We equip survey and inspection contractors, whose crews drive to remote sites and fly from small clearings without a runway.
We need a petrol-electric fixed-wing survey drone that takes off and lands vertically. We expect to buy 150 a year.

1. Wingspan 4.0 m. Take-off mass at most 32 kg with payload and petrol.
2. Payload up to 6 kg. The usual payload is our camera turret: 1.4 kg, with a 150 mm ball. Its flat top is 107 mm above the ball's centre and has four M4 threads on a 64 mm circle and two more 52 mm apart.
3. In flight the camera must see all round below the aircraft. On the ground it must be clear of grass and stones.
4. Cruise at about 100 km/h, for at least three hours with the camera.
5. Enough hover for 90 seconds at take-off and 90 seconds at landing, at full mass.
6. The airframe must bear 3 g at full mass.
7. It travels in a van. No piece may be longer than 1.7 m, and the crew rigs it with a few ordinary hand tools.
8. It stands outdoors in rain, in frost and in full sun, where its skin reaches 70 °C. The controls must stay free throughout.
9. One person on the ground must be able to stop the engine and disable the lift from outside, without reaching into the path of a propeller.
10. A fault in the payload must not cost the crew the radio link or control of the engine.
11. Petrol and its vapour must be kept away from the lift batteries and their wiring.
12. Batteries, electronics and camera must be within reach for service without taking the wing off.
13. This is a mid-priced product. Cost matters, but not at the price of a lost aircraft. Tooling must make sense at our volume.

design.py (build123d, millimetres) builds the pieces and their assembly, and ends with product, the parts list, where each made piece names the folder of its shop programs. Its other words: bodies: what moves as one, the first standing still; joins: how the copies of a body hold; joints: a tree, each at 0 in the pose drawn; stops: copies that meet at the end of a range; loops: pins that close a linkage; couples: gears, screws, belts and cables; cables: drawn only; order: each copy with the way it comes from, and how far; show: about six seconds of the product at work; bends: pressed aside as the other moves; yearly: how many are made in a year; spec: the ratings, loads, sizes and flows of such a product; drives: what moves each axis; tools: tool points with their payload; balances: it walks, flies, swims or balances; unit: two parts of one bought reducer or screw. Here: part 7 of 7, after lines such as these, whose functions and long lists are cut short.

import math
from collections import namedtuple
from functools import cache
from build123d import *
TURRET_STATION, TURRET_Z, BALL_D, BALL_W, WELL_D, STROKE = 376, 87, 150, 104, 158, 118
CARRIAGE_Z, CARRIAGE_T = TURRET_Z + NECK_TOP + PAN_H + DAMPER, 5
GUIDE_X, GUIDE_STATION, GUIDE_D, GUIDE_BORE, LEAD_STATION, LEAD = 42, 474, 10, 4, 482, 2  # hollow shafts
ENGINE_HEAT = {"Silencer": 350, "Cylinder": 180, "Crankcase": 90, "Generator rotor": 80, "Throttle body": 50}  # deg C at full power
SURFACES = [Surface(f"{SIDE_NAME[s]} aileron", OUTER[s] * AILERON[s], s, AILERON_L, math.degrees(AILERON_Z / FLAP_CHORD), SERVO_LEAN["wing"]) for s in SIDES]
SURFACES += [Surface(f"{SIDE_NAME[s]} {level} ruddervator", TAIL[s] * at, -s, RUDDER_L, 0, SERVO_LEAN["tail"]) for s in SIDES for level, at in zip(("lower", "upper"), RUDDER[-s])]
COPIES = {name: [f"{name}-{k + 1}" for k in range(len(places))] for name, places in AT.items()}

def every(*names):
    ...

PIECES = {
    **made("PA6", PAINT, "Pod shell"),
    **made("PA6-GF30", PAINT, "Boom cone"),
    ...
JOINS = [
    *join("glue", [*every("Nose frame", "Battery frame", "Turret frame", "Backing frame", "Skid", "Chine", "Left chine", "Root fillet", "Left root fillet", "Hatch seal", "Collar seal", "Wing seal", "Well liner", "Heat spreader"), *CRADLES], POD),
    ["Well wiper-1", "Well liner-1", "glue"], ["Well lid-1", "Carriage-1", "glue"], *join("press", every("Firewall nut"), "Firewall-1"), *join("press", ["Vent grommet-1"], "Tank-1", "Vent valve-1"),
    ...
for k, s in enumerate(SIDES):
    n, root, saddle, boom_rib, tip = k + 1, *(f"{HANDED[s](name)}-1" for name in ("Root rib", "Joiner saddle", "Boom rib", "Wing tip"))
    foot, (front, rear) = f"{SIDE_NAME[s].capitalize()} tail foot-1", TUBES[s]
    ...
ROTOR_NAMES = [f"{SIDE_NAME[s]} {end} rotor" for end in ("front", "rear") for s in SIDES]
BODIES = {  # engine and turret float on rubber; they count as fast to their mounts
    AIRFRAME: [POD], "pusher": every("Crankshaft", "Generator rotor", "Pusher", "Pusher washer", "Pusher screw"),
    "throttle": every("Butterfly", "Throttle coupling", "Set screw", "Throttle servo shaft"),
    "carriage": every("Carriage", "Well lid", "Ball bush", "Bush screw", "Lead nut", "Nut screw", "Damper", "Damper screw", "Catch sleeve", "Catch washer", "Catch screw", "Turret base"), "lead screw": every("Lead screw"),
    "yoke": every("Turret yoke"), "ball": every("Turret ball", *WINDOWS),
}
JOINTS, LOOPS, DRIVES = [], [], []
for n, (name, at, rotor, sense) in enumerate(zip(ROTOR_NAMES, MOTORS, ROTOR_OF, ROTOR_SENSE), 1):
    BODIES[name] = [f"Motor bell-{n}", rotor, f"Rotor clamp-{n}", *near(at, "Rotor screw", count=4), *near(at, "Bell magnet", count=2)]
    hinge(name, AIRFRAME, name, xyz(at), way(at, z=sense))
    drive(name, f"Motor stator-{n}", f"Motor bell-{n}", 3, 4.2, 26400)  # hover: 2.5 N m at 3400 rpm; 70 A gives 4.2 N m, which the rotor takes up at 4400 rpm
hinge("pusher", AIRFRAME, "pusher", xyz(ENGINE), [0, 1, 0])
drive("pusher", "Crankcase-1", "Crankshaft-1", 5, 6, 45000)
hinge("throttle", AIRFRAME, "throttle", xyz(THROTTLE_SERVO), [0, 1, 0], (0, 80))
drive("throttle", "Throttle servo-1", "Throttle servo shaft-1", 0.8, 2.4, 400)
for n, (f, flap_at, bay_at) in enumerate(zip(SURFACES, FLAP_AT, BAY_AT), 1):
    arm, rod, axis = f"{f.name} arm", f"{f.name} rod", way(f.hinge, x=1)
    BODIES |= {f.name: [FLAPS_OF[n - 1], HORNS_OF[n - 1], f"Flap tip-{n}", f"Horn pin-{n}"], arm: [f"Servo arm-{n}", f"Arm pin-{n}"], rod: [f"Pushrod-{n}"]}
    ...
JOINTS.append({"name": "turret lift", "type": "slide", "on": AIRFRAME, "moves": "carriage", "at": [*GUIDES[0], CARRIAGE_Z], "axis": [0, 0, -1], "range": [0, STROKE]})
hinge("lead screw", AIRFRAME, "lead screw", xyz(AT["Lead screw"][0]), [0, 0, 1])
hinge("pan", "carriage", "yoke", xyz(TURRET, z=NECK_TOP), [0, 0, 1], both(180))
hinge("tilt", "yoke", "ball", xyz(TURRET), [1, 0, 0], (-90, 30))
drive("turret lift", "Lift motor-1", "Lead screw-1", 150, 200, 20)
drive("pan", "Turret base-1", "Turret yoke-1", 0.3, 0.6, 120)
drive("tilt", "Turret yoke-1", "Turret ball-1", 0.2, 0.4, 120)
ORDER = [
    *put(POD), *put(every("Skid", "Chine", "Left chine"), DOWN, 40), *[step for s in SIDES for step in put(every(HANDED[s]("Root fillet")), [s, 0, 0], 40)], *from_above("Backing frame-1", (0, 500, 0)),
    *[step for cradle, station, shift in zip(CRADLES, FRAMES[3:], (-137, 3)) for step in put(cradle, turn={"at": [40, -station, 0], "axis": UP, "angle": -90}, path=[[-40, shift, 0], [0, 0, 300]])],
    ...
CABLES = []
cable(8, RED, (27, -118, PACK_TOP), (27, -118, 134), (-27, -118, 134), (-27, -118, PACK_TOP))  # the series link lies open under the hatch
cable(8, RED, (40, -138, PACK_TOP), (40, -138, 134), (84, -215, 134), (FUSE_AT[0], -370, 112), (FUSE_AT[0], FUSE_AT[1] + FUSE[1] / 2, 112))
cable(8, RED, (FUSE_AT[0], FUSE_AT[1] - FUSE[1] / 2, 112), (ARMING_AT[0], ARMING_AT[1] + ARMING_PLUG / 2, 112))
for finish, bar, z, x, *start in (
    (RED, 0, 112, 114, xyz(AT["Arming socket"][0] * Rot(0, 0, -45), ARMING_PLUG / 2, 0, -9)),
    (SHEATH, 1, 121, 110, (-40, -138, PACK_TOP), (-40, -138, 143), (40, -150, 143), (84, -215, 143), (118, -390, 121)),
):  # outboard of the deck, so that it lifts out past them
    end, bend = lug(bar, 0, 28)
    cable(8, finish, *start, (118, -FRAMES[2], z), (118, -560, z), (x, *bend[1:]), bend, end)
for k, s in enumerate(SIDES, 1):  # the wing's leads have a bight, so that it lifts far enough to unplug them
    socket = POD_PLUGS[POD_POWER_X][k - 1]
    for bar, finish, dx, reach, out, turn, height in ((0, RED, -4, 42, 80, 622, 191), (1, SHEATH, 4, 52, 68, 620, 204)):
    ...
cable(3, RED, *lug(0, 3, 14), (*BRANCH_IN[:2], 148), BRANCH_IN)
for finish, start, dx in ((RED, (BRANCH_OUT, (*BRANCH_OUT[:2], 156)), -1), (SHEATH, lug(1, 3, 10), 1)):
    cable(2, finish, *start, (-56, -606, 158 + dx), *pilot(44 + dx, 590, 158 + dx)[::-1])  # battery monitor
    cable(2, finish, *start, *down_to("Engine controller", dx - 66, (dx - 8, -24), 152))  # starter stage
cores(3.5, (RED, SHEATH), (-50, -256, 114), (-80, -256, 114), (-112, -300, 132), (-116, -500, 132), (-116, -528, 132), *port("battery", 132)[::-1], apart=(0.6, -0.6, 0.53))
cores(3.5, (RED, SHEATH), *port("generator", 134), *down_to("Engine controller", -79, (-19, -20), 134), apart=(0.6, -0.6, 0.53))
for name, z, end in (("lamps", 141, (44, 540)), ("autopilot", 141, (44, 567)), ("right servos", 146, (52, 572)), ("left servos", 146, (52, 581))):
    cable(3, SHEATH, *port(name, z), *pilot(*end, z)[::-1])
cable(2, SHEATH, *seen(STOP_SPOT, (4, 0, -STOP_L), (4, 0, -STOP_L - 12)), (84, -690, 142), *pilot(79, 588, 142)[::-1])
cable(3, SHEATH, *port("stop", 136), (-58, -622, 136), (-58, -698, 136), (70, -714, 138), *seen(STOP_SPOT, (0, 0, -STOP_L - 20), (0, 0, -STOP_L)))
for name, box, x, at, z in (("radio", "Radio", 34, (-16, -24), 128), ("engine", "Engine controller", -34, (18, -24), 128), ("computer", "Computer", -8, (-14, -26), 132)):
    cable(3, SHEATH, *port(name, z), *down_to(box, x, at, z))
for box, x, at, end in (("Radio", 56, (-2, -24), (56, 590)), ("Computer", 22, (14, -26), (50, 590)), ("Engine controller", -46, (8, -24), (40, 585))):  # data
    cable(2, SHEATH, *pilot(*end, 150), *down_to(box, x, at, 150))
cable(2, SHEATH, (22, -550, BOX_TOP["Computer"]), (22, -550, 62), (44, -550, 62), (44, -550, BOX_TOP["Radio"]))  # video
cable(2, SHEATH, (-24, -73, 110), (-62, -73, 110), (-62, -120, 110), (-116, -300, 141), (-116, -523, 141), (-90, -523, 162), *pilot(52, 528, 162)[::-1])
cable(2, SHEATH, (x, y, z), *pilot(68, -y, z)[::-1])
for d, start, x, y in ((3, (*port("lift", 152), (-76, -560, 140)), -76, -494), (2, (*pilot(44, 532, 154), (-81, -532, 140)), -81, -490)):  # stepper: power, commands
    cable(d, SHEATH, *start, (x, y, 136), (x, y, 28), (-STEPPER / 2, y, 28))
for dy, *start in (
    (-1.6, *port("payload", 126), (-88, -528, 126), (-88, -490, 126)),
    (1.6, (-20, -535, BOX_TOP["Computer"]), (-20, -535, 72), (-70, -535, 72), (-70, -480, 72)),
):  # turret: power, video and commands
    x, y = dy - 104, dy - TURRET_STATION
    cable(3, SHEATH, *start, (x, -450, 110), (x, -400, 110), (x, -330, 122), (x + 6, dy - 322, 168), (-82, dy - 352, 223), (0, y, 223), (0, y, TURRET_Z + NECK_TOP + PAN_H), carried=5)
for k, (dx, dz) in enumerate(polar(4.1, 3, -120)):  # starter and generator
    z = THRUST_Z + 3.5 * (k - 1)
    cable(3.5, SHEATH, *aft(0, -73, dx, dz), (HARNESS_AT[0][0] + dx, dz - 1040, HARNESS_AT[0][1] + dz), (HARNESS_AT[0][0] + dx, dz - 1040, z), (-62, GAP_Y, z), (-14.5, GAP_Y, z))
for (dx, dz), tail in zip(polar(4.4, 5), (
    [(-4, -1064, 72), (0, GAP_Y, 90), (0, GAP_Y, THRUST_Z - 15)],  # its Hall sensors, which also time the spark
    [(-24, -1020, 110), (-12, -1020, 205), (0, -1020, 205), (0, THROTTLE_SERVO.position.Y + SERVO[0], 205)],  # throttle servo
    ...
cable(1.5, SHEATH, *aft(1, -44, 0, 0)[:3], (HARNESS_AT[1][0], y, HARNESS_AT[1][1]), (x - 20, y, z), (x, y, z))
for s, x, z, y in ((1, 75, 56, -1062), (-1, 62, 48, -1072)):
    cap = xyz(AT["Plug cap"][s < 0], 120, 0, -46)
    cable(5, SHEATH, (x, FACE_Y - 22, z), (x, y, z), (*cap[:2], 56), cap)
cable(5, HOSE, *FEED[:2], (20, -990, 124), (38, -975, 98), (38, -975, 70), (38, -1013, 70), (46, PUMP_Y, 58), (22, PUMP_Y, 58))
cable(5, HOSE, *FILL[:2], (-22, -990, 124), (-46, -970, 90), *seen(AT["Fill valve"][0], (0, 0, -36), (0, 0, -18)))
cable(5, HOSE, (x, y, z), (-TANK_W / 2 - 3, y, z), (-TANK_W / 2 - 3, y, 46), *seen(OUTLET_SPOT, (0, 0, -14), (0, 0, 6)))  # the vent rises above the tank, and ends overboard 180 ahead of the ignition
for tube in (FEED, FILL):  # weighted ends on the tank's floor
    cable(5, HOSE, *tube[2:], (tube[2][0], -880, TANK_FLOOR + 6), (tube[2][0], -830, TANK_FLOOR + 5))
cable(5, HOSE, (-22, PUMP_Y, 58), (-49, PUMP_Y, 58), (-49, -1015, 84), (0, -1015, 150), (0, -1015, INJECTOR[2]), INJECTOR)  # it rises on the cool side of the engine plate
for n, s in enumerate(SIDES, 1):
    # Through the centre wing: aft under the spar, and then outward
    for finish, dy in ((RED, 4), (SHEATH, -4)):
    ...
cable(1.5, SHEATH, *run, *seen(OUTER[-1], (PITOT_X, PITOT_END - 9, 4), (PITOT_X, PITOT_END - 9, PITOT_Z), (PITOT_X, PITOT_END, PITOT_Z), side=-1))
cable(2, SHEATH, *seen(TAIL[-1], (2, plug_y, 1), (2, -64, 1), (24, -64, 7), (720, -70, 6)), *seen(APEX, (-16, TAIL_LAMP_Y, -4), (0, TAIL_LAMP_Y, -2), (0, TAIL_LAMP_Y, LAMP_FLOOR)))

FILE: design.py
product = {
    "name": "Petrol-electric VTOL survey aircraft, 4.0 m span",
    "yearly": 150,
    "pieces": PIECES,
    "bodies": BODIES,
    "joins": JOINS,
    "joints": JOINTS,
    "loops": LOOPS,
    "couples": [{"follows": "lead screw", "drive": "turret lift", "ratio": 360 / LEAD, "between": ["Lead screw-1", "Lead nut-1"], "unit": True}],
    "stops": [{"joint": "turret lift", "at": at, "between": between} for at, between in ((0, ["Ball bush-1", "Lift plate-2"]), (STROKE, ["Ball bush-3", "Lift plate-1"]))],
    "bends": [["Well wiper-1", copy] for copy in every("Turret yoke", "Turret ball", "Well lid")],
    "drives": DRIVES,
    "tools": [{"on": "Carriage-1", "at": [0, -TURRET_STATION, CARRIAGE_Z], "payload_kg": 6}],
    "balances": True,
    "cables": CABLES,
    "order": ORDER,
    "show": [
        {"move": {name: 1440 for name in ROTOR_NAMES}, "seconds": 1.5, "steady": True},
        {"move": {**{name: 2520 for name in ROTOR_NAMES}, "pusher": 1080, "throttle": 80, "turret lift": STROKE}, "seconds": 1.5, "steady": True},
        {"move": {"pusher": 2160, "pan": 90, "tilt": -60, **{f.name: 18 * f.hand for f in SURFACES}}, "seconds": 1.2},
        {"move": {"pusher": 3240, "pan": -60, "tilt": 10, **{f.name: -18 * f.hand for f in SURFACES}}, "seconds": 1.2},
        {"move": {**{name: 3600 for name in ROTOR_NAMES}, "pusher": 3600, "throttle": 0, "turret lift": 0, "pan": 0, "tilt": 0, **{f.name: 0 for f in SURFACES}}, "seconds": 1.5},
    ],
    # Petrol and payload share 6.2 kg: 2.6 kg of payload fly with a full tank, and 6 kg with 0.2 kg of petrol
    "spec": {"size": [4000, 2085, None], "grams": 29500, "volts": 44, "hot": {copy: heat for name, heat in ENGINE_HEAT.items() for copy in COPIES[name]}},
}
